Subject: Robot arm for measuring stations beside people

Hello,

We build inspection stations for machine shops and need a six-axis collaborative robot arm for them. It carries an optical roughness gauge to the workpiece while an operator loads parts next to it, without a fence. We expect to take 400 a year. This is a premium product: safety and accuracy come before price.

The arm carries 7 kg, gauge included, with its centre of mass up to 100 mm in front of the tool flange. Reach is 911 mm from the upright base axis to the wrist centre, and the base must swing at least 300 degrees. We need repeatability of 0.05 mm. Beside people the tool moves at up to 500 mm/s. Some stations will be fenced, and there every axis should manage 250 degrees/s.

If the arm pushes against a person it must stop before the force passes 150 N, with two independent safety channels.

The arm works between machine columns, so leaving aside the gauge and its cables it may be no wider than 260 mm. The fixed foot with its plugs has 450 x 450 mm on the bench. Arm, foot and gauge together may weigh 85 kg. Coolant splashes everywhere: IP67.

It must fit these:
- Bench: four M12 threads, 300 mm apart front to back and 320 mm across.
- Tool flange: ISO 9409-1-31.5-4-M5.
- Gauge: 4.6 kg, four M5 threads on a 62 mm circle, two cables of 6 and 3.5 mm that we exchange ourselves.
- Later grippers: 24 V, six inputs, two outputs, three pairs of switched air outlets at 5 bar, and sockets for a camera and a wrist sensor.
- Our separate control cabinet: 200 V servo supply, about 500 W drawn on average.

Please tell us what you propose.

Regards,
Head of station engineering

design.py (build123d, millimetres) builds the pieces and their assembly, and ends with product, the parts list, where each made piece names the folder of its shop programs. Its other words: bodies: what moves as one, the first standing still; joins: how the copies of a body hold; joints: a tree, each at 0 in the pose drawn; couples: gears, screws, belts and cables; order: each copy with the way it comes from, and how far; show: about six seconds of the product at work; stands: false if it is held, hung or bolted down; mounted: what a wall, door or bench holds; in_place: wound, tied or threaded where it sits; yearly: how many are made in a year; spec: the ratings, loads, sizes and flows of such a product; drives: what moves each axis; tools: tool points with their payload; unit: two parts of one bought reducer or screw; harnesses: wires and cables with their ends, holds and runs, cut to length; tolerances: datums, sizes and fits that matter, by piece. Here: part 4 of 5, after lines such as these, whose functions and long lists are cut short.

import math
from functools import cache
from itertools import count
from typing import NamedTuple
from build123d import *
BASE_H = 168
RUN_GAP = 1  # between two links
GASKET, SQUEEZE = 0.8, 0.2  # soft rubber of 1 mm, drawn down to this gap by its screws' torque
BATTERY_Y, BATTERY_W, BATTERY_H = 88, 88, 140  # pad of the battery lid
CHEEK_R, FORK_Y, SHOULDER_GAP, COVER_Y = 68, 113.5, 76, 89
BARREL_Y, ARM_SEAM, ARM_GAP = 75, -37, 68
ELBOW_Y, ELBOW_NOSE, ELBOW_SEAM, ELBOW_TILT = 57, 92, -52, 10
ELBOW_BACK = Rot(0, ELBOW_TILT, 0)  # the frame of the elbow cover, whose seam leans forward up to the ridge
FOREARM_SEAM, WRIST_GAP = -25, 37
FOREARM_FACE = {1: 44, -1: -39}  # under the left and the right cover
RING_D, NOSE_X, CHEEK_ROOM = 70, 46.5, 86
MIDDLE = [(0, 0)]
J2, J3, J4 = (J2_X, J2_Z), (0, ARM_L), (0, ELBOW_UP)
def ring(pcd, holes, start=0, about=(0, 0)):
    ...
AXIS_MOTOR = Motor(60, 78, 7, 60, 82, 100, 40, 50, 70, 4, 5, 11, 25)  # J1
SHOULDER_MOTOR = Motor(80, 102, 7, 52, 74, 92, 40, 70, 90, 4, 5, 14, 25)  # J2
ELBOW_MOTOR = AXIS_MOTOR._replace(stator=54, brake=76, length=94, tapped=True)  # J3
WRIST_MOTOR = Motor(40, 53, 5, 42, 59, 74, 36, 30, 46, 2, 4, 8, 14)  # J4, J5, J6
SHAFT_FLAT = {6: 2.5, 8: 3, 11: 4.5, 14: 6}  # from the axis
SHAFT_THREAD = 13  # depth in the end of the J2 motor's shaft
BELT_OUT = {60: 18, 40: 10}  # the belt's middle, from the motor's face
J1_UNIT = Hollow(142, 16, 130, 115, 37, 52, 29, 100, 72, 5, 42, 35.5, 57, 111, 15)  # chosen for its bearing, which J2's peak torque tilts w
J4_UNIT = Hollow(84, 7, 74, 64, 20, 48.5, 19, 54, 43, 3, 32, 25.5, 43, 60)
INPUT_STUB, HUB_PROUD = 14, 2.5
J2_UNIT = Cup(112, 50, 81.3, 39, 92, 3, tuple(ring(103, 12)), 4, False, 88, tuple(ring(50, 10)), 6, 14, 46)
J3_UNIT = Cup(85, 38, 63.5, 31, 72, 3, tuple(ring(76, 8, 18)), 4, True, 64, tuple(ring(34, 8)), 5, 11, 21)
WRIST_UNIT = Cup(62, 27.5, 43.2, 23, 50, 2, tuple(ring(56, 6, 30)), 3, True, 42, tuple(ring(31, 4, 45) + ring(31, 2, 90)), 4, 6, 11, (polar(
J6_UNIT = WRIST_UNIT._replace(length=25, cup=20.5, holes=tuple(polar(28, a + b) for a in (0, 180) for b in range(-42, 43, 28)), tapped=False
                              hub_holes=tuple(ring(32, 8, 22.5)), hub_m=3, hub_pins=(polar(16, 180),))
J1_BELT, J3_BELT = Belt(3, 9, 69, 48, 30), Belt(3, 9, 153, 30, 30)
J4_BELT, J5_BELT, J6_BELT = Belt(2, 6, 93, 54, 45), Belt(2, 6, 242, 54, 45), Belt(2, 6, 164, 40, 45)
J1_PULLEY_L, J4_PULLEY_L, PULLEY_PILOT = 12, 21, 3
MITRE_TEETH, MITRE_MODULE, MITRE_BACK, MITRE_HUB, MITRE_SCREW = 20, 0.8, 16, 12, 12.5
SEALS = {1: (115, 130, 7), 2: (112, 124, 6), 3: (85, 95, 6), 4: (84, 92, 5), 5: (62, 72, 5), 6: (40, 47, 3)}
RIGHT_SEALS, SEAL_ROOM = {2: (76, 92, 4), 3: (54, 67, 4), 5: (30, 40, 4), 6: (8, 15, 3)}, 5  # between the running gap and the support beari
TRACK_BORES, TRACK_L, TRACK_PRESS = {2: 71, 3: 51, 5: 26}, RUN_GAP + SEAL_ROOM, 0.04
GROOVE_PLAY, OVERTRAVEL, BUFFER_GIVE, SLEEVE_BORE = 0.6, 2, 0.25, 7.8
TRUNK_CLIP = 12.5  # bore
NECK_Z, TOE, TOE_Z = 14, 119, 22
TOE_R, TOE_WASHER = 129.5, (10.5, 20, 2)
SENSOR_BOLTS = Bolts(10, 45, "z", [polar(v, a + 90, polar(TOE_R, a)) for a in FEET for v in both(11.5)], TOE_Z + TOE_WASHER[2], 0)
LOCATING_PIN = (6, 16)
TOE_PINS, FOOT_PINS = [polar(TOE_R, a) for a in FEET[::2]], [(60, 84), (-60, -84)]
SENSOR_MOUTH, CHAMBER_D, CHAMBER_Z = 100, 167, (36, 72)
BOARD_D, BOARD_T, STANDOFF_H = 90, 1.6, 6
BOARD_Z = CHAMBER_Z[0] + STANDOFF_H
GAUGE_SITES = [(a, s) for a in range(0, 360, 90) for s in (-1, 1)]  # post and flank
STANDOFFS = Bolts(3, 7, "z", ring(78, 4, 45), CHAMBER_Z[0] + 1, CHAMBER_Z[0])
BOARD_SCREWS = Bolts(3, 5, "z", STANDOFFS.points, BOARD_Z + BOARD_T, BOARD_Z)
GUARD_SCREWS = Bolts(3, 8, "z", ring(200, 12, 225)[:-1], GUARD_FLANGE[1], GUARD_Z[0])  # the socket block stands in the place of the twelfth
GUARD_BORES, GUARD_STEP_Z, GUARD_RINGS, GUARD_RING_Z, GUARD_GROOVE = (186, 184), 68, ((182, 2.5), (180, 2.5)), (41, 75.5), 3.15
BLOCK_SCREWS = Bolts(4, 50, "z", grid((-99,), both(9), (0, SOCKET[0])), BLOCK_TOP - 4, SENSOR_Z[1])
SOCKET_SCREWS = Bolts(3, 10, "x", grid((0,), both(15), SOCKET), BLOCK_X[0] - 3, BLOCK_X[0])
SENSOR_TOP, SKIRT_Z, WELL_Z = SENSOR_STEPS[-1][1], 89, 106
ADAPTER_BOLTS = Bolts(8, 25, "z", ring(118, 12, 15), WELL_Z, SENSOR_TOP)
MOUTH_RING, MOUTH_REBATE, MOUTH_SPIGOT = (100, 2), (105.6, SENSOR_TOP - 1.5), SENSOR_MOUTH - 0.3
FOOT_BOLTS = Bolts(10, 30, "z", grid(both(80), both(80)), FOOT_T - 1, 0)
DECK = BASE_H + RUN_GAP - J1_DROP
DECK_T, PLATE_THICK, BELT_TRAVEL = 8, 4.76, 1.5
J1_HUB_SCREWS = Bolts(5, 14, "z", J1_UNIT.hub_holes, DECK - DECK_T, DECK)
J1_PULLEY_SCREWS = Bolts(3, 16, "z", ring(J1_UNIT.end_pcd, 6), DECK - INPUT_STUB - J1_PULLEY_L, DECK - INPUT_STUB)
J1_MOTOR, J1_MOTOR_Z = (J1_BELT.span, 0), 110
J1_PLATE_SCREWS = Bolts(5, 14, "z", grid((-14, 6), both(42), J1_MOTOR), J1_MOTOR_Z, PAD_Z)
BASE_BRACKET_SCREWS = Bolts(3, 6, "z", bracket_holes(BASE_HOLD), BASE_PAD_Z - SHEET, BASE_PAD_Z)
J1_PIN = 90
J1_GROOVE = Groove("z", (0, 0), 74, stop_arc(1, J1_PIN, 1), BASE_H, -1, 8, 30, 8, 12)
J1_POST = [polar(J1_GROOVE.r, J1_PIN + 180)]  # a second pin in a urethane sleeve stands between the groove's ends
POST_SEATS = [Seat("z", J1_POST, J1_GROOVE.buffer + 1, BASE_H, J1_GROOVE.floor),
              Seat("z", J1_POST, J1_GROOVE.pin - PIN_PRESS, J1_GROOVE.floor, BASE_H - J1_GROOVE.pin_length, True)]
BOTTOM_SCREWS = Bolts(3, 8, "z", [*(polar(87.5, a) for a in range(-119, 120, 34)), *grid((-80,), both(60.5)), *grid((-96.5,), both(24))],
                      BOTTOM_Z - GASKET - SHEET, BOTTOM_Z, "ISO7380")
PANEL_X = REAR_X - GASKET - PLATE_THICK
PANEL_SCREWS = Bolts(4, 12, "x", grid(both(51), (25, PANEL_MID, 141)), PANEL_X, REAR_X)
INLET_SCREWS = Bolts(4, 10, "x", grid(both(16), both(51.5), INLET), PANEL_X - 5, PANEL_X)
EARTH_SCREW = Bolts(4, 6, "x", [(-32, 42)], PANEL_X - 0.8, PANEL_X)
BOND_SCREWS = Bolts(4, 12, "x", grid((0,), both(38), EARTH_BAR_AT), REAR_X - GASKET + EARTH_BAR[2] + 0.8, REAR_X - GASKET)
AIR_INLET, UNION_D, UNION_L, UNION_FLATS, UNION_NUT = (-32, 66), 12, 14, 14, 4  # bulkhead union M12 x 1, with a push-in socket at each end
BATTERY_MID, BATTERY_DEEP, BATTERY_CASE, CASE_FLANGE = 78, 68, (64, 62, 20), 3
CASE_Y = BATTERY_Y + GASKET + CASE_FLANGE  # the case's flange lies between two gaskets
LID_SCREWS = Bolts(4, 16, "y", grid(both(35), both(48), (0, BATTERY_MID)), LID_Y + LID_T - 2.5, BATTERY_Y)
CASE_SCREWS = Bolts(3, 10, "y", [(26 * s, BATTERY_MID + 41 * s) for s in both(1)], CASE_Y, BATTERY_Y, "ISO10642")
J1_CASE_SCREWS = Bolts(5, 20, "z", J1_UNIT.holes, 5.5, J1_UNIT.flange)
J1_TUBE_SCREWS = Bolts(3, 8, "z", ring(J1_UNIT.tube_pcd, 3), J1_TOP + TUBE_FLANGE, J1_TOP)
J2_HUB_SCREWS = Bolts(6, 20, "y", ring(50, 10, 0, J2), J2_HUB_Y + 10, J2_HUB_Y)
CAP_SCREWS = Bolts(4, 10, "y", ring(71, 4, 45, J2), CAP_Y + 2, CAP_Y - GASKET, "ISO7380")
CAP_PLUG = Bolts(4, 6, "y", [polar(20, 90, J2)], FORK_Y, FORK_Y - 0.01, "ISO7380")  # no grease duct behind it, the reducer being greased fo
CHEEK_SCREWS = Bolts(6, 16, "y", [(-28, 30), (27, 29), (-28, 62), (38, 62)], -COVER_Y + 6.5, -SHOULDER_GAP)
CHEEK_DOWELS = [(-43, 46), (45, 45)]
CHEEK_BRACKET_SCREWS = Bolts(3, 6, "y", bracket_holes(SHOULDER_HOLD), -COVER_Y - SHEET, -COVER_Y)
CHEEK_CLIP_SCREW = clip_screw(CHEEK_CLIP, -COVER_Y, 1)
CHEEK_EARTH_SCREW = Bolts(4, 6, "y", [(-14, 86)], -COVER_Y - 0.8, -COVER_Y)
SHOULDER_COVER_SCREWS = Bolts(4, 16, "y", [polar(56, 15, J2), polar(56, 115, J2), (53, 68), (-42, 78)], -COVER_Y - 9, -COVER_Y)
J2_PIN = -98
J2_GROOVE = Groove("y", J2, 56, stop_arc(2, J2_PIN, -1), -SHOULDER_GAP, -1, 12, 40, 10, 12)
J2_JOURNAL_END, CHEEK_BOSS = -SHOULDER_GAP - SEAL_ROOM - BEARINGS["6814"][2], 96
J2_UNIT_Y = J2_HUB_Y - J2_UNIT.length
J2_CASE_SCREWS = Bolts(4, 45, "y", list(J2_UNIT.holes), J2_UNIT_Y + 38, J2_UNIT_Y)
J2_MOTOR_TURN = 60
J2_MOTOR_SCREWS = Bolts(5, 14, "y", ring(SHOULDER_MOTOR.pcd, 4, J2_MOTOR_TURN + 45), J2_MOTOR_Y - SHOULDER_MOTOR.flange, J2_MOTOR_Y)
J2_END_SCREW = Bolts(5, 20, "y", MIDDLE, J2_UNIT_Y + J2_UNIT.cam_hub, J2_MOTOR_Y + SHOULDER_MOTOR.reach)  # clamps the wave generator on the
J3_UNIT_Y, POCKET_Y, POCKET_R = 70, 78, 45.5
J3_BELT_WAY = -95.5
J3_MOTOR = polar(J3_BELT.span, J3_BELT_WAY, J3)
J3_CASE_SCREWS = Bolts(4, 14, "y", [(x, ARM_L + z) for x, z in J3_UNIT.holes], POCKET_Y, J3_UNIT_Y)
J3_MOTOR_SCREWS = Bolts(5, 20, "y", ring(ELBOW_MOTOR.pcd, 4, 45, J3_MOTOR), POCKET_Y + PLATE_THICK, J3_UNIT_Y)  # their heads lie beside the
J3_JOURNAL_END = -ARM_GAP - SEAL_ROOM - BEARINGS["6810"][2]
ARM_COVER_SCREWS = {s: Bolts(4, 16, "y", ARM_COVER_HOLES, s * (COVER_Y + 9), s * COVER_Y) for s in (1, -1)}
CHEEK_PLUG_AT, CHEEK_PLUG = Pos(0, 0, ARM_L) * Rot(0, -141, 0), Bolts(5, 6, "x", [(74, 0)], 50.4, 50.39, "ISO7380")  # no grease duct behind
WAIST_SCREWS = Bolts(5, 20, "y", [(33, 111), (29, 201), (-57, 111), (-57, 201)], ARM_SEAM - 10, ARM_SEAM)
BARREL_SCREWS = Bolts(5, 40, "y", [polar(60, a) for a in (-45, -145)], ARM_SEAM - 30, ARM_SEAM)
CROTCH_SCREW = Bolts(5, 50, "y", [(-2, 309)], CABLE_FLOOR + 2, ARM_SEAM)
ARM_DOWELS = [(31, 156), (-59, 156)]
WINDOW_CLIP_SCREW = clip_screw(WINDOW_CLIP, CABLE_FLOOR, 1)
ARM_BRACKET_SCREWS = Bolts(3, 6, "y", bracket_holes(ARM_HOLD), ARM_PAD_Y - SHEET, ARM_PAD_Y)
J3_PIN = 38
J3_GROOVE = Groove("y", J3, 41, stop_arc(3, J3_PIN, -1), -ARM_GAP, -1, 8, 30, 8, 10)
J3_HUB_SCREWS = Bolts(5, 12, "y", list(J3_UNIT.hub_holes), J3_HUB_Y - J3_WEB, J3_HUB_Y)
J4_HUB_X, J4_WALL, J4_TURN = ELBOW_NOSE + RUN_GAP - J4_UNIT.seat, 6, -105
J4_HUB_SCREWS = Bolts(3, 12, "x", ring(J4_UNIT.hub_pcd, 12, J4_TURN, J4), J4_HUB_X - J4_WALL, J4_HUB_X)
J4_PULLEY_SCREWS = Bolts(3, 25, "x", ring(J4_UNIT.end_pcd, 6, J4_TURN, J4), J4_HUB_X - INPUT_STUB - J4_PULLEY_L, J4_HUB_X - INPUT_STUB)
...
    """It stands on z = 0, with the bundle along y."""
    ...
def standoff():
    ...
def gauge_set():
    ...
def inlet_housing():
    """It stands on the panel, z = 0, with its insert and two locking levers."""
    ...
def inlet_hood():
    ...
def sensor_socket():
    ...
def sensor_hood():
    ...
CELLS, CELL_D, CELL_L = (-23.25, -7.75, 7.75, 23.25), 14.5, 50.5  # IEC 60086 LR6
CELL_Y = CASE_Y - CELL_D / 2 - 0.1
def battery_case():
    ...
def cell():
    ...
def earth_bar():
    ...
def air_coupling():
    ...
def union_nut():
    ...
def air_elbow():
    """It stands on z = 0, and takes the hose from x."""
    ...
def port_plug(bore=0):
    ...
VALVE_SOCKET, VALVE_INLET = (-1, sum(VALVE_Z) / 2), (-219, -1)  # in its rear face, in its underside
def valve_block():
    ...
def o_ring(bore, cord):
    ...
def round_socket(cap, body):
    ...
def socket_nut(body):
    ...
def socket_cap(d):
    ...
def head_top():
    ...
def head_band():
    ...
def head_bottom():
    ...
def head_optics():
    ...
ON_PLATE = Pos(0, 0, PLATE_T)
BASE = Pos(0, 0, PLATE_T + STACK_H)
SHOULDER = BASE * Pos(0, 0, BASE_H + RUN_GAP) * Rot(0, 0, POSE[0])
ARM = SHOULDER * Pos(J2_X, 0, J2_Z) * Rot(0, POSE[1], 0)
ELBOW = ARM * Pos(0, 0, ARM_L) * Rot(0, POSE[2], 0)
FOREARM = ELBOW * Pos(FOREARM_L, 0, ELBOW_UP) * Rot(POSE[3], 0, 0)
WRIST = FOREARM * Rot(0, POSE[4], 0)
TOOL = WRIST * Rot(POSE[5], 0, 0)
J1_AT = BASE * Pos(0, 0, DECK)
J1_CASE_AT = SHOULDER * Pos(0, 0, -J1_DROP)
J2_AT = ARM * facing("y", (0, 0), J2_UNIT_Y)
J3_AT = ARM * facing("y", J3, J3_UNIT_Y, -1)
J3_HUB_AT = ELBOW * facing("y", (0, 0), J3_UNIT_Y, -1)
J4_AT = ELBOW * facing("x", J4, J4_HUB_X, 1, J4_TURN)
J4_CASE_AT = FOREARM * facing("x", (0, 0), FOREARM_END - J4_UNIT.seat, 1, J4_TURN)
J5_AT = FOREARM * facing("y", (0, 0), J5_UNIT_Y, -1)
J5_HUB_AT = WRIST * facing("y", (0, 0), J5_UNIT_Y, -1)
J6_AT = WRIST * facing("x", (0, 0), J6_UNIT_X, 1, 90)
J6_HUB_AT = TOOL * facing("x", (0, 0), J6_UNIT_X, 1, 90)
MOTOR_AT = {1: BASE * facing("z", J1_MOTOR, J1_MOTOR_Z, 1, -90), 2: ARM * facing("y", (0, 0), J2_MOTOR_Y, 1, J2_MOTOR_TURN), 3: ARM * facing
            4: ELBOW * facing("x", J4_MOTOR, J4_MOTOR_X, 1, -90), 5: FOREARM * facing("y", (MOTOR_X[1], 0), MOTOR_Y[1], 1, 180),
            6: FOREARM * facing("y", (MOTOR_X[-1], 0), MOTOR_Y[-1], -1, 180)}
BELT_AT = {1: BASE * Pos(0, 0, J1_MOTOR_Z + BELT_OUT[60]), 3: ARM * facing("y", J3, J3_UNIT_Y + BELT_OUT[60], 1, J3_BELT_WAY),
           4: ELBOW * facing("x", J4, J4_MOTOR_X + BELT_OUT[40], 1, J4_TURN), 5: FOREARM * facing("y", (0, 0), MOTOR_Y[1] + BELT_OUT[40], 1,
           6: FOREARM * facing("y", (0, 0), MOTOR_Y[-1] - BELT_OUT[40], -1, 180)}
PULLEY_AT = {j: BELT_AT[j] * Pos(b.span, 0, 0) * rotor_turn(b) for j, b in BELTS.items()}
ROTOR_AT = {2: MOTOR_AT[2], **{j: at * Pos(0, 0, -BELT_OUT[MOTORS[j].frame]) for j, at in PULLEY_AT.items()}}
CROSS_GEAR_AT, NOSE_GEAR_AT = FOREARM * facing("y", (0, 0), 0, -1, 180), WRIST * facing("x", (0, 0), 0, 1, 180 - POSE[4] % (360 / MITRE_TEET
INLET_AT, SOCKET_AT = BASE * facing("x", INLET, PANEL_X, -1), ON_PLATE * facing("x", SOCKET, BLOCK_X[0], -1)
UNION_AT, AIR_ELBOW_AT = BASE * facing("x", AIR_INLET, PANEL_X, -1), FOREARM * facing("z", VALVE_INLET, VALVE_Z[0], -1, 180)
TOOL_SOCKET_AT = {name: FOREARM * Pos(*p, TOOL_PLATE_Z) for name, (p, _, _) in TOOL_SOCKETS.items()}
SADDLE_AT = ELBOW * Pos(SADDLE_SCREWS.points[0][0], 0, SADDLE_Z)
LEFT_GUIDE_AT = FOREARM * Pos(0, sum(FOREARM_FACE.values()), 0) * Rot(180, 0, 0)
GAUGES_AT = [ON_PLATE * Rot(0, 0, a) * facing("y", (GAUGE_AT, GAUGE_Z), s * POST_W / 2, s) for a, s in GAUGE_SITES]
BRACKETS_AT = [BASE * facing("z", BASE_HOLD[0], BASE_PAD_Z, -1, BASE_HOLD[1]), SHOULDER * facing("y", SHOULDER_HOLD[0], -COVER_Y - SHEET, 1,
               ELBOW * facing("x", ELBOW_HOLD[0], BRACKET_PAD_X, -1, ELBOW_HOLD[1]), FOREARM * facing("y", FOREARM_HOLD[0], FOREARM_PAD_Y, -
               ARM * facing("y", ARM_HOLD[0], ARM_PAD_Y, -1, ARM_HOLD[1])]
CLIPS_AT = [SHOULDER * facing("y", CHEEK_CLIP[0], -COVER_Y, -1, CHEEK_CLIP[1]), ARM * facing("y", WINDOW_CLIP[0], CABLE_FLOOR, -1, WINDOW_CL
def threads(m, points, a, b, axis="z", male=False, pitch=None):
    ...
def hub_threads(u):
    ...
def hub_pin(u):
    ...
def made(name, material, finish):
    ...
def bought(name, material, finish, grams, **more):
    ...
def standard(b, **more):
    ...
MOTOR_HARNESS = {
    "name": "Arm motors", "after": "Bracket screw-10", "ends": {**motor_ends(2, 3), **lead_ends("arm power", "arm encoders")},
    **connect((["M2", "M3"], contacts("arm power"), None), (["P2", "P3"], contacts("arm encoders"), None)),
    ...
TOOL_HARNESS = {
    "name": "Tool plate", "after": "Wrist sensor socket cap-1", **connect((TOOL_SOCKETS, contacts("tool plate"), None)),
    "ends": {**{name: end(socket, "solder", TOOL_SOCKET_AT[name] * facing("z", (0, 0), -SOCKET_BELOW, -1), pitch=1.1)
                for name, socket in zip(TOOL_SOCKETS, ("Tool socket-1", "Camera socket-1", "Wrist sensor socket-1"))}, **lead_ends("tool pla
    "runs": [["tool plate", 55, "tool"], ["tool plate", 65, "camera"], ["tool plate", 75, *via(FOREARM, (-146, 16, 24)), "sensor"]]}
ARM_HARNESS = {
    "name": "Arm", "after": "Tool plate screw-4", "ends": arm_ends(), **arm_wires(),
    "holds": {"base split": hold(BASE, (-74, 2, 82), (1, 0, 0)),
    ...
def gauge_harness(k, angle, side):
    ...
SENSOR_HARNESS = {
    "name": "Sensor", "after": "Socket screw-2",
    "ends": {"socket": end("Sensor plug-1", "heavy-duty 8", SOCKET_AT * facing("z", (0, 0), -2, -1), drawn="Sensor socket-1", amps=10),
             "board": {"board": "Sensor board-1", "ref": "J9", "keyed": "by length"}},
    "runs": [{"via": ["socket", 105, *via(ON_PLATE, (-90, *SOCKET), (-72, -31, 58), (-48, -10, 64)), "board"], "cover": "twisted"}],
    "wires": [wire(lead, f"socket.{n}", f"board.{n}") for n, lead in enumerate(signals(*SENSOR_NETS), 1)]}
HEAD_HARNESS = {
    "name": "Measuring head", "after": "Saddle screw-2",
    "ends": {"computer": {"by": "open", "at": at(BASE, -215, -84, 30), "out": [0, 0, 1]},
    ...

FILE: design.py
HARNESSES = [*(gauge_harness(k, *site) for k, site in enumerate(GAUGE_SITES, 1)), SENSOR_HARNESS, MOTOR_HARNESS, TOOL_HARNESS, ARM_HARNESS, HEAD_HARNESS]


if __name__ == "__main__":
    wrist_motor_plate, cable_bracket, cable_guide = make_wrist_motor_plate(), make_cable_bracket(), make_cable_guide()
    arm_gasket, forearm_gasket, battery_gasket, forearm_cover = make_arm_gasket(), make_forearm_gasket(), make_battery_gasket(), make_forearm_cover()
    assembly = Compound(children=[
        ON_PLATE * make_mounting_plate(),  # Mounting plate-1
        ON_PLATE * make_sensor_body(),  # Sensor body-1
        *[frame * Pos(*p, -LOCATING_PIN[1] / 2) * dowel(*LOCATING_PIN) for frame, pins in ((ON_PLATE, TOE_PINS), (BASE, FOOT_PINS)) for p in pins],  # Locating pin
        *[ON_PLATE * Pos(*p, TOE_Z) * sleeve(*TOE_WASHER) for p in SENSOR_BOLTS.points],  # Sensor washer
        *screws(ON_PLATE, SENSOR_BOLTS),  # Sensor bolt
        *[place * gauge_set() for place in GAUGES_AT],  # Gauge set
        *[ON_PLATE * Pos(*p, CHAMBER_Z[0]) * standoff() for p in STANDOFFS.points],  # Standoff
        ON_PLATE * Pos(0, 0, BOARD_Z) * make_sensor_board(),  # Sensor board-1
        *screws(ON_PLATE, BOARD_SCREWS),  # Board screw
        ON_PLATE * Pos(0, 0, GUARD_RING_Z[0]) * o_ring(*GUARD_RINGS[0]),  # Lower guard ring-1
        ON_PLATE * Pos(0, 0, GUARD_RING_Z[1]) * o_ring(*GUARD_RINGS[1]),  # Guard ring-1
        ON_PLATE * make_sensor_guard(),  # Sensor guard-1
        *screws(ON_PLATE, GUARD_SCREWS),  # Guard screw
        ON_PLATE * make_socket_block(),  # Socket block-1
        *screws(ON_PLATE, BLOCK_SCREWS),  # Block screw
        SOCKET_AT * sensor_socket(),  # Sensor socket-1
        SOCKET_AT * sensor_hood(),  # Sensor plug-1
        *screws(ON_PLATE, SOCKET_SCREWS),  # Socket screw
        ON_PLATE * Pos(0, 0, (MOUTH_REBATE[1] + SENSOR_TOP) / 2) * o_ring(*MOUTH_RING),  # Mouth ring-1
        ON_PLATE * make_adapter(),  # Adapter-1
        *screws(ON_PLATE, ADAPTER_BOLTS),  # Adapter bolt
        BASE * make_base(),  # Base-1
        BASE * Pos(0, 0, BASE_H - SEALS[1][2]) * lip_seal(1),  # J1 seal-1
        SHOULDER * make_shoulder(),  # Shoulder-1
        SHOULDER * stop_pin(J1_GROOVE, J1_PIN),  # Stop pin-1
        BASE * Pos(*J1_POST[0], POST_SEATS[1].floor) * dowel(J1_GROOVE.pin, J1_GROOVE.pin_length),  # Stop pin-2
        BASE * Pos(*J1_POST[0], J1_GROOVE.floor) * sleeve(SLEEVE_BORE, J1_GROOVE.buffer, J1_GROOVE.depth),  # J1 buffer-1
        J1_CASE_AT * hollow_case(J1_UNIT),  # J1 reducer case-1
        J1_AT * hollow_hub(J1_UNIT),  # J1 reducer circular spline-1
        J1_AT * hollow_input(J1_UNIT),  # J1 wave generator-1
        J1_CASE_AT * make_j1_cable_tube(),  # J1 cable tube-1
        *screws(SHOULDER, J1_TUBE_SCREWS),  # Tube screw
        *screws(SHOULDER, J1_CASE_SCREWS),  # J1 case screw
        SHOULDER * facing("y", J2, SHOULDER_GAP + SEALS[2][2], -1) * lip_seal(2),  # J2 seal-1
        *screws(BASE, J1_HUB_SCREWS),  # J1 hub screw
        J1_AT * ring_pulley(J1_BELT, J1_UNIT, J1_PULLEY_L, J1_MOTOR_Z + BELT_OUT[60] - DECK),  # J1 pulley-1
        *screws(BASE, J1_PULLEY_SCREWS),  # J1 pulley screw
        MOTOR_AT[1] * motor_stator(AXIS_MOTOR),  # Axis motor stator-1
        MOTOR_AT[1] * motor_brake(AXIS_MOTOR),  # Axis motor brake-1
        MOTOR_AT[1] * motor_encoder(AXIS_MOTOR),  # Axis motor encoder-1
        ROTOR_AT[1] * motor_rotor(AXIS_MOTOR),  # Axis motor rotor-1
        BASE * Pos(*J1_MOTOR, J1_MOTOR_Z) * make_j1_motor_plate(),  # J1 motor plate-1
        *screws(MOTOR_AT[1], motor_screws(AXIS_MOTOR, 12)),  # J1 motor screw
        PULLEY_AT[1] * timing_pulley(3, 9, 30, 11, 4, False),  # Plain pulley 30T-1
        set_screw(PULLEY_AT[1], 11, 4, 6),  # Set screw M4x6-1
        *screws(BASE, J1_PLATE_SCREWS),  # J1 plate screw
        BELT_AT[1] * timing_belt(J1_BELT),  # J1 belt-1
        BRACKETS_AT[0] * cable_bracket,  # Cable bracket-1
        *screws(BASE, BASE_BRACKET_SCREWS),  # Bracket screw
        ARM * make_upper_arm(),  # Upper arm-1
        *[ARM * facing("y", p, ARM_SEAM - 5) * dowel(5, 10) for p in ARM_DOWELS],  # Dowel
        J2_AT * cup_case(J2_UNIT),  # J2 reducer case-1
        SHOULDER * facing("y", J2, J2_UNIT_Y) * cup_hub(J2_UNIT),  # J2 reducer flexspline-1
        ARM * facing("y", (0, 0), J2_UNIT_Y, 1, J2_MOTOR_TURN) * wave_generator(J2_UNIT),  # J2 wave generator-1

        *screws(ARM, J2_CASE_SCREWS),  # J2 case screw
        MOTOR_AT[2] * motor_stator(SHOULDER_MOTOR),  # Shoulder motor stator-1
        MOTOR_AT[2] * motor_brake(SHOULDER_MOTOR),  # Shoulder motor brake-1
        MOTOR_AT[2] * motor_encoder(SHOULDER_MOTOR),  # Shoulder motor encoder-1
        ROTOR_AT[2] * motor_rotor(SHOULDER_MOTOR),  # Shoulder motor rotor-1
        *screws(ARM, J2_MOTOR_SCREWS),  # J2 motor screw
        *screws(ARM, J2_END_SCREW),  # J2 end screw
        MOTOR_AT[3] * motor_stator(ELBOW_MOTOR),  # Elbow motor stator-1
        MOTOR_AT[3] * motor_brake(ELBOW_MOTOR),  # Elbow motor brake-1
        MOTOR_AT[3] * motor_encoder(ELBOW_MOTOR),  # Elbow motor encoder-1
        ROTOR_AT[3] * motor_rotor(ELBOW_MOTOR),  # Elbow motor rotor-1
        PULLEY_AT[3] * timing_pulley(3, 9, 30, 11, 4, True),  # Pulley 30T-1
        set_screw(PULLEY_AT[3], 11, 4, 6),  # Set screw M4x6-2
        ARM * facing("y", J3_MOTOR, POCKET_Y) * make_j3_clamp_plate(),  # J3 clamp plate-1
        *screws(ARM, J3_MOTOR_SCREWS),  # J3 motor screw
        ARM * facing("y", J3, J3_UNIT_Y) * outer_ring("6901"),  # Bearing 6901 outer ring-1
        ARM * facing("y", J3, J3_UNIT_Y) * inner_ring("6901"),  # Bearing 6901 inner ring-1
        ARM * facing("y", J3, 0, 1, J3_BELT_WAY) * make_j3_input_shaft(),  # J3 input shaft-1
        *screws(SHOULDER, J2_HUB_SCREWS),  # J2 hub screw
        ELBOW * make_elbow_housing(),  # Elbow housing-1
        ELBOW * stop_pin(J3_GROOVE, J3_PIN),  # J3 stop pin-1
        ELBOW * facing("y", (0, 0), RUN_GAP - ARM_GAP, -1) * make_j3_wear_sleeve(),  # J3 wear sleeve-1
        ELBOW * facing("y", (0, 0), ARM_GAP - RUN_GAP - SEALS[3][2]) * lip_seal(3),  # J3 seal-1
        ELBOW * facing("x", J4, ELBOW_NOSE - SEALS[4][2]) * lip_seal(4),  # J4 seal-1
        FOREARM * make_forearm(),  # Forearm-1
        *[FOREARM * facing("y", p, FOREARM_SEAM - 5) * dowel(5, 10) for p in FOREARM_DOWELS],  # Dowel
        J4_CASE_AT * hollow_case(J4_UNIT),  # J4 reducer case-1
        J4_AT * hollow_hub(J4_UNIT),  # J4 reducer circular spline-1
        J4_AT * hollow_input(J4_UNIT),  # J4 wave generator-1
        J4_CASE_AT * make_j4_cable_tube(),  # J4 cable tube-1
        *screws(FOREARM, J4_TUBE_SCREWS),  # Tube screw
        *screws(FOREARM, J4_CASE_SCREWS),  # J4 case screw
        FOREARM * valve_block(),  # Valve block-1
        AIR_ELBOW_AT * air_elbow(),  # Air elbow-1
        *[FOREARM * facing("y", p, VALVE_Y[1] - PORT_RING_SEAT / 2) * o_ring(*PORT_RING) for p in DUCTS],  # Port ring
        *screws(FOREARM, VALVE_SCREWS),  # Valve screw
        BRACKETS_AT[3] * cable_bracket,  # Cable bracket-2
        *screws(FOREARM, FOREARM_BRACKET_SCREWS),  # Bracket screw
        WRIST * make_wrist_housing(),  # Wrist housing-1
        WRIST * facing("x", (0, 0), NOSE_BEARINGS[0]) * outer_ring("686"),  # Bearing 686 outer ring-1
        WRIST * facing("x", (0, 0), NOSE_BEARINGS[0]) * inner_ring("686"),  # Bearing 686 inner ring-1
        NOSE_GEAR_AT * mitre_gear(),  # Mitre gear-1
        NOSE_GEAR_AT * make_j6_input_shaft(),  # J6 input shaft-1
        set_screw(NOSE_GEAR_AT * Pos(0, 0, MITRE_SCREW), 6, 3, 3),  # Set screw M3x3-1
        WRIST * facing("x", (0, 0), NOSE_BEARINGS[1]) * outer_ring("686"),  # Bearing 686 outer ring-2
        WRIST * facing("x", (0, 0), NOSE_BEARINGS[1]) * inner_ring("686"),  # Bearing 686 inner ring-2
        WRIST * facing("y", (0, 0), J5_SEAL_Y) * lip_seal(5),  # J5 seal-1
        J5_AT * cup_case(WRIST_UNIT),  # Wrist reducer case-1
        J5_HUB_AT * cup_hub(WRIST_UNIT),  # Wrist reducer flexspline-1
        J5_AT * Rot(0, 0, 180) * wave_generator(WRIST_UNIT),  # Wrist wave generator-1
        *screws(WRIST, J5_HUB_SCREWS),  # J5 hub screw
        J5_HUB_AT * hub_pin(WRIST_UNIT),  # Hub dowel-1
        WRIST * make_wrist_journal(),  # Wrist journal-1
        WRIST * facing("y", (0, 0), WRIST_Y[0], -1) * make_j5_wear_sleeve(),  # J5 wear sleeve-1
        WRIST * facing("y", (0, 0), GEAR_SEAL_Y) * lip_seal(6, RIGHT_SEALS),  # Cross shaft seal-1
        WRIST * facing("y", (0, 0), JOURNAL_BEARINGS[0]) * outer_ring("686"),  # Bearing 686 outer ring-3
        WRIST * facing("y", (0, 0), JOURNAL_BEARINGS[0]) * inner_ring("686"),  # Bearing 686 inner ring-3
        FOREARM * facing("y", (0, 0), 0, 1, 180) * make_j6_cross_shaft(),  # J6 cross shaft-1
        WRIST * facing("y", (0, 0), JOURNAL_BEARINGS[1]) * outer_ring("686"),  # Bearing 686 outer ring-4
        WRIST * facing("y", (0, 0), JOURNAL_BEARINGS[1]) * inner_ring("686"),  # Bearing 686 inner ring-4
        CROSS_GEAR_AT * mitre_gear(),  # Mitre gear-2
        set_screw(CROSS_GEAR_AT * Pos(0, 0, MITRE_SCREW), 6, 3, 3),  # Set screw M3x3-2
        *screws(WRIST, JOURNAL_SCREWS),  # Journal screw
        J6_AT * cup_case(J6_UNIT),  # J6 reducer case-1
        J6_HUB_AT * cup_hub(J6_UNIT),  # J6 reducer flexspline-1
        NOSE_GEAR_AT * Pos(0, 0, J6_UNIT_X) * wave_generator(J6_UNIT),  # J6 wave generator-1
        TOOL * make_tool_flange(),  # Tool flange-1
        J6_HUB_AT * hub_pin(J6_UNIT),  # Hub dowel-2
        *screws(TOOL, FLANGE_SCREWS),  # Flange screw
        WRIST * facing("x", (0, 0), (NOSE_X + NOSE_RING_SEAT[1]) / 2) * o_ring(*NOSE_RING),  # Nose ring-1
        WRIST * make_end_ring(),  # End ring-1
        *screws(WRIST, RING_SCREWS),  # Ring screw
        WRIST * facing("x", (0, 0), RING_END - SEALS[6][2]) * lip_seal(6),  # J6 seal-1
        *screws(WRIST * Rot(0, WRIST_PLUG_TURN, 0), WRIST_PLUG),  # Wrist grease plug
        *screws(WRIST, NOSE_PLUG),  # Nose grease plug
        *screws(FOREARM, J5_CASE_SCREWS),  # J5 case screw
        FOREARM * facing("y", (0, 0), J5_UNIT_Y) * outer_ring("686"),  # Bearing 686 outer ring-5
        FOREARM * facing("y", (0, 0), J5_UNIT_Y) * inner_ring("686"),  # Bearing 686 inner ring-5
        FOREARM * facing("y", (0, 0), 0, 1, 180) * make_j5_input_shaft(),  # J5 input shaft-1
        BELT_AT[5] * timing_pulley(2, 6, 54, 6, 3, False),  # Pulley 54T-1
        set_screw(BELT_AT[5], 6, 3, 6),  # Set screw M3x6-1
        MOTOR_AT[5] * motor_stator(WRIST_MOTOR),  # Wrist motor stator-1
        MOTOR_AT[5] * motor_brake(WRIST_MOTOR),  # Wrist motor brake-1
        MOTOR_AT[5] * motor_encoder(WRIST_MOTOR),  # Wrist motor encoder-1
        ROTOR_AT[5] * motor_rotor(WRIST_MOTOR),  # Wrist motor rotor-1
        MOTOR_AT[5] * wrist_motor_plate,  # Wrist motor plate-1
        *screws(MOTOR_AT[5], motor_screws(WRIST_MOTOR, 10)),  # Wrist motor screw
        PULLEY_AT[5] * timing_pulley(2, 6, 45, 8, 3, True),  # Pulley 45T-1
        set_screw(PULLEY_AT[5], 8, 3, 6),  # Set screw M3x6-2
        *screws(FOREARM, WRIST_PLATE_SCREWS[1]),  # Motor plate screw
        BELT_AT[5] * timing_belt(J5_BELT),  # J5 belt-1
        *screws(ELBOW, J4_HUB_SCREWS),  # J4 hub screw
        J4_AT * ring_pulley(J4_BELT, J4_UNIT, J4_PULLEY_L, J4_MOTOR_X + BELT_OUT[40] - J4_HUB_X),  # J4 pulley-1
        *screws(ELBOW, J4_PULLEY_SCREWS),  # J4 pulley screw
        MOTOR_AT[4] * motor_stator(WRIST_MOTOR),  # Wrist motor stator-2
        MOTOR_AT[4] * motor_brake(WRIST_MOTOR),  # Wrist motor brake-2
        MOTOR_AT[4] * motor_encoder(WRIST_MOTOR),  # Wrist motor encoder-2
        ROTOR_AT[4] * motor_rotor(WRIST_MOTOR),  # Wrist motor rotor-2
        MOTOR_AT[4] * wrist_motor_plate,  # Wrist motor plate-2
        *screws(MOTOR_AT[4], motor_screws(WRIST_MOTOR, 10)),  # Wrist motor screw
        PULLEY_AT[4] * timing_pulley(2, 6, 45, 8, 3, False),  # Plain pulley 45T-1
        set_screw(PULLEY_AT[4], 8, 3, 6),  # Set screw M3x6-3
        *screws(ELBOW, J4_PLATE_SCREWS),  # Motor plate screw
        BELT_AT[4] * timing_belt(J4_BELT),  # J4 belt-1
        J3_AT * cup_case(J3_UNIT),  # J3 reducer case-1
        J3_HUB_AT * cup_hub(J3_UNIT),  # J3 reducer flexspline-1
        J3_AT * Rot(0, 0, J3_BELT_WAY) * wave_generator(J3_UNIT),  # J3 wave generator-1
        *screws(ELBOW, J3_HUB_SCREWS),  # J3 hub screw
        BRACKETS_AT[2] * cable_bracket,  # Cable bracket-3
        *screws(ELBOW, ELBOW_BRACKET_SCREWS),  # Bracket screw
        *screws(ARM, J3_CASE_SCREWS),  # J3 case screw
        BELT_AT[3] * timing_pulley(3, 9, 30, 11, 4, False),  # Plain pulley 30T-2
        set_screw(BELT_AT[3], 11, 4, 6),  # Set screw M4x6-3
        BELT_AT[3] * timing_belt(J3_BELT),  # J3 belt-1
        ARM * make_arm_side(),  # Arm side-1
        ARM * stop_pin(J2_GROOVE, J2_PIN),  # J2 stop pin-1
        ARM * facing("y", (0, 0), -BARREL_Y, -1) * make_j2_wear_sleeve(),  # J2 wear sleeve-1
        *buffers(ARM, J3_GROOVE),  # J3 buffer
        ARM * facing("y", J3, -ARM_GAP - RIGHT_SEALS[3][2]) * lip_seal(3, RIGHT_SEALS),  # J3 right seal-1
        ARM * facing("y", J3, J3_JOURNAL_END) * outer_ring("6810"),  # Bearing 6810 outer ring-1
        ARM * facing("y", J3, J3_JOURNAL_END) * inner_ring("6810"),  # Bearing 6810 inner ring-1
        CLIPS_AT[1] * p_clip(TRUNK_CLIP),  # Trunk clip-1
        *screws(ARM, WINDOW_CLIP_SCREW),  # Clip screw
        *screws(ARM, WAIST_SCREWS),  # Waist screw
        *screws(ARM, BARREL_SCREWS),  # Barrel screw
        *screws(ARM, CROTCH_SCREW),  # Crotch screw
        *[SHOULDER * facing("y", p, -SHOULDER_GAP - 5) * dowel(5, 10) for p in CHEEK_DOWELS],  # Dowel
        SHOULDER * make_shoulder_cheek(),  # Shoulder cheek-1
        *buffers(SHOULDER, J2_GROOVE),  # J2 buffer
        SHOULDER * facing("y", J2, -SHOULDER_GAP - RIGHT_SEALS[2][2]) * lip_seal(2, RIGHT_SEALS),  # J2 right seal-1
        SHOULDER * facing("y", J2, J2_JOURNAL_END) * outer_ring("6814"),  # Bearing 6814 outer ring-1
        SHOULDER * facing("y", J2, J2_JOURNAL_END) * inner_ring("6814"),  # Bearing 6814 inner ring-1
        *screws(SHOULDER, CHEEK_SCREWS),  # Cheek screw
        BRACKETS_AT[1] * cable_bracket,  # Cable bracket-4
        *screws(SHOULDER, CHEEK_BRACKET_SCREWS),  # Bracket screw
        BRACKETS_AT[4] * cable_bracket,  # Cable bracket-5
        *screws(ARM, ARM_BRACKET_SCREWS),  # Bracket screw
        CLIPS_AT[0] * p_clip(TRUNK_CLIP),  # Trunk clip-2
        *screws(SHOULDER, CHEEK_CLIP_SCREW),  # Clip screw
        BASE * make_panel_gasket(),  # Panel gasket-1
        BASE * make_connector_panel(),  # Connector panel-1
        INLET_AT * inlet_housing(),  # Inlet socket-1
        INLET_AT * inlet_hood(),  # Inlet hood-1
        *screws(BASE, INLET_SCREWS),  # Inlet screw
        BASE * facing("x", EARTH_SCREW.points[0], PANEL_X, -1) * toothed_washer(),  # Earth washer-1
        *screws(BASE, EARTH_SCREW),  # Earth screw
        BASE * earth_bar(),  # Earth bar-1
        *screws(BASE, BOND_SCREWS),  # Bond screw
        UNION_AT * air_coupling(),  # Air coupling-1
        UNION_AT * union_nut(),  # Air coupling nut-1
        *screws(BASE, PANEL_SCREWS),  # Panel screw
        SHOULDER * facing("y", CHEEK_EARTH_SCREW.points[0], CHEEK_EARTH_SCREW.face, -1) * toothed_washer(),  # Earth washer-2
        *screws(SHOULDER, CHEEK_EARTH_SCREW),  # Earth screw
        *[BASE * facing("x", p, BOND_SCREWS.seat, -1) * toothed_washer() for p in BOND_SCREWS.points],  # Earth washer
        BASE * battery_gasket,  # Battery gasket-1
        BASE * battery_case(),  # Battery case-1
        *screws(BASE, CASE_SCREWS),  # Case screw
        FOREARM * make_tool_gasket(),  # Tool gasket-1
        FOREARM * make_tool_plate(),  # Tool plate-1
        TOOL_SOCKET_AT["tool"] * round_socket(*TOOL_SOCKETS["tool"][1:]),  # Tool socket-1
        TOOL_SOCKET_AT["tool"] * socket_nut(TOOL_SOCKETS["tool"][2]),  # Tool socket nut-1
        TOOL_SOCKET_AT["tool"] * socket_cap(TOOL_SOCKETS["tool"][1]),  # Tool socket cap-1
        TOOL_SOCKET_AT["camera"] * round_socket(*TOOL_SOCKETS["camera"][1:]),  # Camera socket-1
        TOOL_SOCKET_AT["camera"] * socket_nut(TOOL_SOCKETS["camera"][2]),  # Camera socket nut-1
        TOOL_SOCKET_AT["camera"] * socket_cap(TOOL_SOCKETS["camera"][1]),  # Camera socket cap-1
        TOOL_SOCKET_AT["sensor"] * round_socket(*TOOL_SOCKETS["sensor"][1:]),  # Wrist sensor socket-1
        TOOL_SOCKET_AT["sensor"] * socket_nut(TOOL_SOCKETS["sensor"][2]),  # Wrist sensor socket nut-1
        TOOL_SOCKET_AT["sensor"] * socket_cap(TOOL_SOCKETS["sensor"][1]),  # Wrist sensor socket cap-1
        *screws(FOREARM, TOOL_PLATE_SCREWS),  # Tool plate screw
        FOREARM * make_forearm_side(),  # Forearm side-1
        FOREARM * facing("y", (0, 0), FOREARM_SEAM - RIGHT_SEALS[5][2]) * lip_seal(5, RIGHT_SEALS),  # J5 right seal-1
        FOREARM * facing("y", (0, 0), J5_SHOULDER, -1) * outer_ring("6805"),  # Bearing 6805 outer ring-1
        FOREARM * facing("y", (0, 0), J5_SHOULDER, -1) * inner_ring("6805"),  # Bearing 6805 inner ring-1
        MOTOR_AT[6] * motor_stator(WRIST_MOTOR),  # Wrist motor stator-3
        MOTOR_AT[6] * motor_brake(WRIST_MOTOR),  # Wrist motor brake-3
        MOTOR_AT[6] * motor_encoder(WRIST_MOTOR),  # Wrist motor encoder-3
        ROTOR_AT[6] * motor_rotor(WRIST_MOTOR),  # Wrist motor rotor-3
        MOTOR_AT[6] * wrist_motor_plate,  # Wrist motor plate-3
        *screws(MOTOR_AT[6], motor_screws(WRIST_MOTOR, 10)),  # Wrist motor screw
        PULLEY_AT[6] * timing_pulley(2, 6, 45, 8, 3, True),  # Pulley 45T-2
        set_screw(PULLEY_AT[6], 8, 3, 6),  # Set screw M3x6-4
        *screws(FOREARM, WRIST_PLATE_SCREWS[-1]),  # Motor plate screw
        *screws(FOREARM, SIDE_SCREWS),  # Side screw
        *screws(FOREARM, FORK_SCREWS),  # Fork screw
        BELT_AT[6] * timing_pulley(2, 6, 40, 6, 3, False),  # Pulley 40T-1
        set_screw(BELT_AT[6], 6, 3, 6),  # Set screw M3x6-5
        BELT_AT[6] * timing_belt(J6_BELT),  # J6 belt-1
        *screws(FOREARM, AIR_PORTS, port_plug())[:-1],  # Port plug
        screws(FOREARM, AIR_PORTS, port_plug(2))[-1],  # Exhaust silencer-1
        *[BASE * Pos(x, CELL_Y, BATTERY_MID) * Rot(180 * k, 0, 0) * Pos(0, 0, -CELL_L / 2) * cell() for k, x in enumerate(CELLS)],  # Cell
        BASE * Pos(0, CASE_Y - BATTERY_Y, 0) * battery_gasket,  # Battery gasket-2
        BASE * make_battery_lid(),  # Battery lid-1
        *screws(BASE, LID_SCREWS),  # Lid screw
        BASE * make_bottom_gasket(),  # Bottom gasket-1
        BASE * make_bottom_cover(),  # Bottom cover-1
        *screws(BASE, BOTTOM_SCREWS),  # Bottom screw
        SHOULDER * make_shoulder_gasket(),  # Shoulder gasket-1
        SHOULDER * make_shoulder_cover(),  # Shoulder cover-1
        *screws(SHOULDER, SHOULDER_COVER_SCREWS),  # Shoulder cover screw
        SHOULDER * make_cap_gasket(),  # Cap gasket-1
        SHOULDER * make_j2_cap(),  # J2 cap-1
        *screws(SHOULDER, CAP_SCREWS),  # Cap screw
        *screws(SHOULDER, CAP_PLUG),  # Cap plug
        *screws(ARM * CHEEK_PLUG_AT, CHEEK_PLUG),  # Cheek plug
        ARM * arm_gasket,  # Arm gasket-1
        ARM * make_left_arm_cover(),  # Left arm cover-1
        *screws(ARM, ARM_COVER_SCREWS[1]),  # Arm cover screw
        ARM * Pos(0, -2 * COVER_Y - GASKET, 0) * arm_gasket,  # Arm gasket-2
        ARM * make_right_arm_cover(),  # Right arm cover-1
        *screws(ARM, ARM_COVER_SCREWS[-1]),  # Arm cover screw
        ELBOW * ELBOW_BACK * make_elbow_gasket(),  # Elbow gasket-1
        ELBOW * ELBOW_BACK * make_elbow_cover(),  # Elbow cover-1
        *screws(ELBOW * ELBOW_BACK, ELBOW_COVER_SCREWS),  # Elbow cover screw
        *screws(ELBOW, ELBOW_PLUG),  # Elbow plug
        FOREARM * forearm_gasket,  # Forearm gasket-1
        FOREARM * Pos(0, FOREARM_FACE[1] + GASKET, 0) * forearm_cover,  # Forearm cover-1
        *screws(FOREARM, FOREARM_COVER_SCREWS[1]),  # Forearm cover screw
        FOREARM * Pos(0, FOREARM_FACE[-1] - FOREARM_FACE[1] - GASKET, 0) * forearm_gasket,  # Forearm gasket-2
        FOREARM * Pos(0, FOREARM_FACE[-1] - GASKET, 0) * Rot(180, 0, 0) * forearm_cover,  # Forearm cover-2
        *screws(FOREARM, FOREARM_COVER_SCREWS[-1]),  # Forearm cover screw
        *screws(BASE, FOOT_BOLTS),  # Foot bolt
        TOOL * facing("x", FLANGE_DOWEL[0], NECK_SEATS[0].floor, -1) * dowel(5, 10),  # Dowel-7
        TOOL * make_head_adapter(),  # Head adapter-1
        *screws(TOOL, TOOL_SCREWS),  # Tool screw
        TOOL * head_top(),  # Measuring head top-1
        TOOL * head_band(),  # Measuring head band-1
        TOOL * head_bottom(),  # Measuring head bottom-1
        TOOL * head_optics(),  # Measuring head optics-1
        *screws(TOOL, HEAD_SCREWS),  # Head screw
        SADDLE_AT * make_cable_saddle(),  # Cable saddle-1
        *screws(ELBOW, SADDLE_SCREWS),  # Saddle screw
        FOREARM * cable_guide,  # Cable guide-1
        *screws(FOREARM, GUIDE_SCREWS),  # Guide screw
        LEFT_GUIDE_AT * cable_guide,  # Cable guide-2
        *screws(LEFT_GUIDE_AT, GUIDE_SCREWS),  # Guide screw
    ])

ALU, BAR, STEEL, TRACK_STEEL, RUBBER = "aluminium A356", "aluminium 6061-T6", "mild steel S235", "stainless steel 420", "rubber NBR"
GREEN, GREY, BLACK, ZINC = "#62b81e paint", "#4a4c4c paint", "black paint", "zinc steel"
AXIS_SERVO = "AC servo motor 200 V 500 W, 1.6 N m, 4.8 peak, 6500 rpm at most, 60 mm frame, 24 V brake, absolute encoder"
SHOULDER_SERVO = "AC servo motor 200 V 750 W, 2.4 N m, 7.2 peak, 5000 rpm at most, 80 mm frame, tapped shaft with oil seal, 24 V brake, absolute encoder"
ELBOW_SERVO = "AC servo motor 200 V 400 W, 1.3 N m, 3.9 peak, 6000 rpm at most, 60 mm frame, tapped flange, 24 V brake, absolute encoder"
WRIST_SERVO = "AC servo motor 200 V 130 W, 0.4 N m, 1.1 peak, 6000 rpm at most, 40 mm frame, 24 V brake, absolute encoder"
J1_REDUCER = "strain wave reducer, high-torque hollow unit 32, 50 to 1, 99 N m, 281 peak, bore 29, crossed roller bearing for a running moment of 580 N m"
CUP_SET = "strain wave reducer, high-torque full-length cup set {} in a flangeless case to order, with crossed roller ring"
J2_REDUCER = CUP_SET.format(32) + ", 90 to 1, 165 N m rated, 400 peak, 4800 rpm in at most"
J3_REDUCER = CUP_SET.format(25) + " and input bearing, 80 to 1, 82 N m rated, 178 peak, 5600 rpm in at most"
J4_REDUCER = "strain wave reducer, high-torque hollow unit 17, 50 to 1, 21 N m, 44 peak, bore 19, crossed roller bearing"
WRIST_REDUCER = CUP_SET.format(17) + " and input bearing, 50 to 1, 21 N m rated, 44 peak, 7300 rpm in at most"
J6_REDUCER = CUP_SET.format(17) + " and input bearing, 40 to 1, 15 N m rated, 30 peak, 7300 rpm in at most"
MAIN_CONNECTOR = "heavy-duty connector, size 16 B, modules of 24 power contacts 250 V 10 A and 72 signal contacts 4 A, leading earth contact, bulkhead housing and hood"
SENSOR_CONNECTOR = "heavy-duty connector, size 3 A, 8 crimp contacts, bulkhead housing and hood"
HEAD = "optical surface roughness measuring head"

product = {
    "name": "Collaborative six-axis robot arm, 7 kg, 911 mm",
    "yearly": 400,

    "pieces": {
        "Mounting plate": made("Mounting plate", BAR, "aluminium"),
        "Sensor body": made("Sensor body", "alloy steel 42CrMo4", GREY),
        "Sensor bolt": standard(SENSOR_BOLTS, finish=ZINC),
        "Sensor washer": {"bought": "ISO7089 M10", "finish": ZINC},
        "Locating pin": {"bought": "ISO2338 6x16"},
        "Lower guard ring": {"bought": "ORING 182x2.5"},
        "Guard ring": {"bought": "ORING 180x2.5"},
        "Mouth ring": {"bought": "ORING 100x2"},
        "Gauge set": bought("strain gauge set, semiconductor and foil half bridges, 1 kilohm, coated", "phenolic laminate", "#b5651d plastic", 0.3),
        "Standoff": bought("brass board pillar M3, 6 high, with a 6 mm stud", "brass C360", "brass", 1.3, threads=threads(3, MIDDLE, 0, -6, male=True) + threads(3, MIDDLE, STANDOFF_H, 1.5)),
        "Sensor board": made("Sensor board", "FR4", "green plastic"),
        "Board screw": standard(BOARD_SCREWS),
        "Sensor guard": made("Sensor guard", BAR, GREY),
        "Guard screw": standard(GUARD_SCREWS),
        "Socket block": made("Socket block", BAR, GREY),
        "Block screw": standard(BLOCK_SCREWS),
        "Sensor socket": bought(SENSOR_CONNECTOR, "zinc", "grey paint", 45),
        "Sensor plug": bought(SENSOR_CONNECTOR, "zinc", "zinc steel", 70),
        "Socket screw": standard(SOCKET_SCREWS),
        "Adapter": made("Adapter", STEEL, GREY),
        "Adapter bolt": standard(ADAPTER_BOLTS),
        "Base": made("Base", ALU, GREY),
        "J1 seal": bought("rotary shaft seal 115 x 130 x 7", "rubber NBR", "black rubber", 28),
        "Shoulder": made("Shoulder", ALU, GREEN),
        "Stop pin": bought("hardened dowel pin ISO 8734, 8 x 30", "bearing steel 100Cr6", "ground steel", 11.7),
        "J3 stop pin": bought("hardened dowel pin ISO 8734, 8 x 30", "bearing steel 100Cr6", "ground steel", 11.7),
        "J1 buffer": bought("urethane buffer sleeve 7.8 x 12 x 8, 90 Shore A", "polyurethane rubber", "black rubber", 0.6),
        "J2 buffer": bought("urethane buffer 12 x 9, 90 Shore A", "polyurethane rubber", "black rubber", 1.2),
        "J3 buffer": bought("urethane buffer 10 x 7, 90 Shore A", "polyurethane rubber", "black rubber", 0.6),
        "J1 reducer case": bought(J1_REDUCER, "alloy steel", "grey steel", 2450, threads=threads(3, ring(J1_UNIT.tube_pcd, 3), J1_UNIT.length, J1_UNIT.length - 7)),
        "J1 reducer circular spline": bought(J1_REDUCER, "alloy steel", "bright steel", 1800, threads=threads(J1_UNIT.m, J1_UNIT.hub_holes, 0, 8)),
        "J1 wave generator": bought(J1_REDUCER, "alloy steel", "bright steel", 240, threads=threads(3, ring(J1_UNIT.end_pcd, 6), -INPUT_STUB, 6 - INPUT_STUB)),
        "J1 cable tube": made("J1 cable tube", "acetal (POM)", "white plastic"),
        "Tube screw": standard(J1_TUBE_SCREWS),
        "J1 case screw": standard(J1_CASE_SCREWS),
        "J2 seal": bought("rotary shaft seal 112 x 124 x 6", "rubber NBR", "black rubber", 20),
        "J1 hub screw": standard(J1_HUB_SCREWS),
        "J1 pulley": bought("timing pulley HTD 3M, 48 teeth, flanged, bore 29, centring collar, six bolt holes", "aluminium 6061", "aluminium", 28),
        "J1 pulley screw": standard(J1_PULLEY_SCREWS),
        "Axis motor stator": bought(AXIS_SERVO, "steel", "black paint", 800),
        "Axis motor brake": bought(AXIS_SERVO, "steel", "blackened steel", 280),
        "Axis motor encoder": bought(AXIS_SERVO, "PBT-GF30", "red plastic", 60),
        "Axis motor rotor": bought(AXIS_SERVO, "steel", "bright steel", 260),
        "J1 motor plate": made("J1 motor plate", STEEL, ZINC),
        "J1 motor screw": standard(motor_screws(AXIS_MOTOR, 12)),
        "Pulley 30T": bought("timing pulley HTD 3M, 30 teeth, flanged, 9 mm belt, bore 11 with flat", "aluminium 6061", "aluminium", 15, threads=threads(4, MIDDLE, SHAFT_FLAT[11], 12.5, "x")),
        "Plain pulley 30T": bought("timing pulley HTD 3M, 30 teeth, 9 mm belt, bore 11 with flat", "aluminium 6061", "aluminium", 13, threads=threads(4, MIDDLE, SHAFT_FLAT[11], 12.5, "x")),
        "Set screw M4x6": {"bought": "ISO4026 M4x6"},
        "J1 plate screw": standard(J1_PLATE_SCREWS),
        "J1 belt": bought("timing belt round-tooth 3 mm, 9 wide, endless, 207 long, 69 teeth", "rubber", "black rubber", 3.7, flexible=True),
        "Cable bracket": made("Cable bracket", "steel DC01", ZINC),
        "Bracket screw": standard(BASE_BRACKET_SCREWS),
        "Upper arm": made("Upper arm", ALU, GREEN),
        "Dowel": {"bought": "ISO2338 5x10"},
        "J2 reducer case": bought(J2_REDUCER, "alloy steel", "grey steel", 1750),
        "J2 reducer flexspline": bought(J2_REDUCER, "alloy steel", "bright steel", 680, threads=hub_threads(J2_UNIT)),
        "J2 wave generator": bought(J2_REDUCER, "alloy steel", "bright steel", 350),
        "J2 case screw": standard(J2_CASE_SCREWS),
        "Shoulder motor stator": bought(SHOULDER_SERVO, "steel", "black paint", 1250),
        "Shoulder motor brake": bought(SHOULDER_SERVO, "steel", "blackened steel", 520),
        "Shoulder motor encoder": bought(SHOULDER_SERVO, "PBT-GF30", "red plastic", 60),
        "Shoulder motor rotor": bought(SHOULDER_SERVO, "steel", "bright steel", 470, threads=threads(J2_END_SCREW.m, MIDDLE, SHOULDER_MOTOR.reach, SHOULDER_MOTOR.reach - SHAFT_THREAD)),
        "J2 end screw": standard(J2_END_SCREW),
        "J2 motor screw": standard(J2_MOTOR_SCREWS),
        "Elbow motor stator": bought(ELBOW_SERVO, "steel", "black paint", 710, threads=threads(ELBOW_MOTOR.m, ring(ELBOW_MOTOR.pcd, 4, 45), 0, -ELBOW_MOTOR.flange)),
        "Elbow motor brake": bought(ELBOW_SERVO, "steel", "blackened steel", 280),
        "Elbow motor encoder": bought(ELBOW_SERVO, "PBT-GF30", "red plastic", 60),
        "Elbow motor rotor": bought(ELBOW_SERVO, "steel", "bright steel", 230),
        "J3 clamp plate": made("J3 clamp plate", STEEL, ZINC),
        "J3 motor screw": standard(J3_MOTOR_SCREWS),
        "Bearing 6901 outer ring": bought("ball bearing 6901-2RS C3, 12 x 24 x 6", "bearing steel", "ground steel", 7),
        "Bearing 6901 inner ring": bought("ball bearing 6901-2RS C3, 12 x 24 x 6", "bearing steel", "ground steel", 4),
        "J3 input shaft": made("J3 input shaft", "steel C45", "bright steel"),
        "J2 hub screw": standard(J2_HUB_SCREWS),
        "Elbow housing": made("Elbow housing", ALU, GREEN),
        "J3 seal": bought("rotary shaft seal 85 x 95 x 6", "rubber NBR", "black rubber", 13),
        "J4 seal": bought("rotary shaft seal 84 x 92 x 5", "rubber NBR", "black rubber", 9),
        "Forearm": made("Forearm", ALU, GREEN),
        "J4 reducer case": bought(J4_REDUCER, "alloy steel", "grey steel", 620, threads=threads(3, ring(J4_UNIT.tube_pcd, 3), J4_UNIT.length, J4_UNIT.length - 7)),
        "J4 reducer circular spline": bought(J4_REDUCER, "alloy steel", "bright steel", 210, threads=threads(J4_UNIT.m, J4_UNIT.hub_holes, 0, 8)),
        "J4 wave generator": bought(J4_REDUCER, "alloy steel", "bright steel", 130, threads=threads(3, ring(J4_UNIT.end_pcd, 6), -INPUT_STUB, 6 - INPUT_STUB)),
        "J4 cable tube": made("J4 cable tube", "acetal (POM)", "white plastic"),
        "J4 case screw": standard(J4_CASE_SCREWS),
        "Valve block": bought("manifold with three 5/2 solenoid valves, 24 V 0.35 W, M5 inlet, six outlets and one exhaust in its mounting face", "aluminium 6061", "aluminium", 80,
                              threads=threads(AIR_PORTS.m, [VALVE_INLET], VALVE_Z[0], VALVE_Z[0] + 6)),
        "Air elbow": bought("push-in swivel elbow fitting M5 with sealing face, 4 mm hose", "brass C360", "nickel", 5, threads=threads(5, MIDDLE, 0, -AIR_PORTS.length, male=True)),
        "Port ring": {"bought": "ORING 4x1"},
        "Valve screw": standard(VALVE_SCREWS),
        "Wrist housing": made("Wrist housing", ALU, GREEN),
        "Bearing 686 outer ring": bought("ball bearing 686-2RS MC5, 6 x 13 x 5", "bearing steel", "ground steel", 1.7),
        "Bearing 686 inner ring": bought("ball bearing 686-2RS MC5, 6 x 13 x 5", "bearing steel", "ground steel", 1),
        "Mitre gear": bought("mitre gear, module 0.8, 20 teeth, hardened, bore 6 with flat", "steel C45", "blackened steel", 8, threads=threads(3, [(0, MITRE_SCREW)], SHAFT_FLAT[6], MITRE_HUB / 2, "x")),
        "J6 input shaft": made("J6 input shaft", "steel C45", "bright steel"),
        "Set screw M3x3": {"bought": "ISO4026 M3x3"},
        "J5 seal": bought("rotary shaft seal 62 x 72 x 5", "rubber NBR", "black rubber", 8),
        "Wrist reducer case": bought(WRIST_REDUCER, "alloy steel", "grey steel", 320, threads=threads(WRIST_UNIT.m, WRIST_UNIT.holes, 0, 8)),
        "Wrist reducer flexspline": bought(WRIST_REDUCER, "alloy steel", "bright steel", 90, threads=hub_threads(WRIST_UNIT)),
        "Wrist wave generator": bought(WRIST_REDUCER, "alloy steel", "bright steel", 50),
        "J6 reducer case": bought(J6_REDUCER, "alloy steel", "grey steel", 300),
        "J6 reducer flexspline": bought(J6_REDUCER, "alloy steel", "bright steel", 90, threads=hub_threads(J6_UNIT)),
        "J6 wave generator": bought(J6_REDUCER, "alloy steel", "bright steel", 50),
        "J5 hub screw": standard(J5_HUB_SCREWS),
        "Hub dowel": {"bought": "ISO2338 4x8"},
        "Cross shaft seal": bought("rotary shaft seal 8 x 15 x 3", "rubber NBR", "black rubber", 1),
        **{f"J{j} wear sleeve": made(f"J{j} wear sleeve", TRACK_STEEL, "ground steel") for j in TRACK_BORES},
        "Wrist journal": made("Wrist journal", "aluminium 7075-T6", "aluminium"),
        "J6 cross shaft": made("J6 cross shaft", "steel C45", "bright steel"),
        "Journal screw": standard(JOURNAL_SCREWS),
        "Tool flange": made("Tool flange", "alloy steel 42CrMo4", "bright steel"),
        "Flange screw": standard(FLANGE_SCREWS),
        "End ring": made("End ring", BAR, BLACK),
        "Ring screw": standard(RING_SCREWS),
        "J6 seal": bought("rotary shaft seal 40 x 47 x 3", "rubber NBR", "black rubber", 3),
        "Wrist grease plug": standard(WRIST_PLUG, finish=ZINC),
        "Nose grease plug": standard(NOSE_PLUG, finish=ZINC),
        "Nose ring": {"bought": "ORING 63x1.5"},
        "J5 case screw": standard(J5_CASE_SCREWS),
        "J5 input shaft": made("J5 input shaft", "steel C45", "bright steel"),
        "Pulley 54T": bought("timing pulley GT2, 54 teeth, 6 mm belt, bore 6 with flat", "aluminium 6061", "aluminium", 16, threads=threads(3, MIDDLE, SHAFT_FLAT[6], 16, "x")),
        "Set screw M3x6": {"bought": "ISO4026 M3x6"},
        "Wrist motor stator": bought(WRIST_SERVO, "steel", "black paint", 230),
        "Wrist motor brake": bought(WRIST_SERVO, "steel", "blackened steel", 110),
        "Wrist motor encoder": bought(WRIST_SERVO, "PBT-GF30", "red plastic", 35),
        "Wrist motor rotor": bought(WRIST_SERVO, "steel", "bright steel", 65),
        "Wrist motor plate": made("Wrist motor plate", STEEL, ZINC),
        "Wrist motor screw": standard(motor_screws(WRIST_MOTOR, 10)),
        "Pulley 45T": bought("timing pulley GT2, 45 teeth, flanged, 6 mm belt, bore 8 with flat", "aluminium 6061", "aluminium", 13, threads=threads(3, MIDDLE, SHAFT_FLAT[8], 13, "x")),
        "Plain pulley 45T": bought("timing pulley GT2, 45 teeth, 6 mm belt, bore 8 with flat", "aluminium 6061", "aluminium", 10, threads=threads(3, MIDDLE, SHAFT_FLAT[8], 13, "x")),
        "Motor plate screw": standard(WRIST_PLATE_SCREWS[1]),
        "J5 belt": bought("timing belt round-tooth 2 mm, 6 wide, endless, 484 long, 242 teeth", "rubber", "black rubber", 5.8, flexible=True),
        "J4 hub screw": standard(J4_HUB_SCREWS),
        "J4 pulley": bought("timing pulley GT2, 54 teeth, flanged, bore 19, centring collar, six bolt holes", "aluminium 6061", "aluminium", 30),
        "J4 pulley screw": standard(J4_PULLEY_SCREWS),
        "J4 belt": bought("timing belt round-tooth 2 mm, 6 wide, endless, 186 long, 93 teeth", "rubber", "black rubber", 2.2, flexible=True),
        "J3 reducer case": bought(J3_REDUCER, "alloy steel", "grey steel", 800, threads=threads(J3_UNIT.m, J3_UNIT.holes, 0, 8)),
        "J3 reducer flexspline": bought(J3_REDUCER, "alloy steel", "bright steel", 290, threads=hub_threads(J3_UNIT)),
        "J3 wave generator": bought(J3_REDUCER, "alloy steel", "bright steel", 130),
        "J3 hub screw": standard(J3_HUB_SCREWS),
        "J3 case screw": standard(J3_CASE_SCREWS),
        "J3 belt": bought("timing belt round-tooth 3 mm, 9 wide, endless, 459 long, 153 teeth", "rubber", "black rubber", 8.3, flexible=True),
        "Arm side": made("Arm side", ALU, GREEN),
        "J2 stop pin": bought("hardened dowel pin ISO 8734, 12 x 40", "bearing steel 100Cr6", "ground steel", 35),
        "J2 right seal": bought("rotary shaft seal 76 x 92 x 4", "rubber NBR", "black rubber", 10),
        "J3 right seal": bought("rotary shaft seal 54 x 67 x 4", "rubber NBR", "black rubber", 6),
        "J5 right seal": bought("rotary shaft seal 30 x 40 x 4", "rubber NBR", "black rubber", 3),
        "Bearing 6810 outer ring": bought("ball bearing 6810-2RS, 50 x 65 x 7", "bearing steel", "ground steel", 32),
        "Bearing 6810 inner ring": bought("ball bearing 6810-2RS, 50 x 65 x 7", "bearing steel", "ground steel", 20),
        "Trunk clip": bought("P-clip 12.5 mm, nylon, M4", "PA6", "black plastic", 1),
        "Clip screw": standard(WINDOW_CLIP_SCREW),
        "Waist screw": standard(WAIST_SCREWS, finish=GREEN),
        "Barrel screw": standard(BARREL_SCREWS),
        "Crotch screw": standard(CROTCH_SCREW),
        "Shoulder cheek": made("Shoulder cheek", ALU, GREEN),
        "Bearing 6814 outer ring": bought("ball bearing 6814-2RS, 70 x 90 x 10", "bearing steel", "ground steel", 82),
        "Bearing 6814 inner ring": bought("ball bearing 6814-2RS, 70 x 90 x 10", "bearing steel", "ground steel", 53),
        "Cheek screw": standard(CHEEK_SCREWS),
        "Panel gasket": made("Panel gasket", RUBBER, "black rubber"),
        "Connector panel": made("Connector panel", STEEL, GREY),
        "Inlet socket": bought(MAIN_CONNECTOR, "aluminium A380", "zinc steel", 260),
        "Inlet hood": bought(MAIN_CONNECTOR, "aluminium A380", "grey paint", 380),
        "Inlet screw": standard(INLET_SCREWS),
        "Earth washer": bought("toothed lock washer DIN 6797 A, M4", "spring steel", ZINC, 0.2),
        "Earth bar": bought("earth terminal bar, eight push-in terminals for 0.2 to 2.5 mm2, two fixing holes", "brass C360", "brass", 40),
        "Bond screw": standard(BOND_SCREWS),
        "Case screw": standard(CASE_SCREWS),
        "Earth screw": standard(EARTH_SCREW),
        "Air coupling": bought("push-in bulkhead union M12 x 1 with sealing face, 4 mm hose at both ends", "brass C360", "nickel", 22,
                               threads=threads(UNION_D, MIDDLE, 0, -UNION_L, male=True, pitch=1)),
        "Air coupling nut": bought("panel nut M12 x 1, 4 high", "brass C360", "nickel", 1.9, threads=threads(UNION_D, MIDDLE, -PLATE_THICK, -PLATE_THICK - UNION_NUT, pitch=1)),
        "Panel screw": standard(PANEL_SCREWS),
        "Battery gasket": made("Battery gasket", RUBBER, "black rubber"),
        "Battery case": bought("flanged battery case for 4 AA cells, 6 V, with contacts, 0.5 A resettable fuse and socket", "ABS", "black plastic", 35),
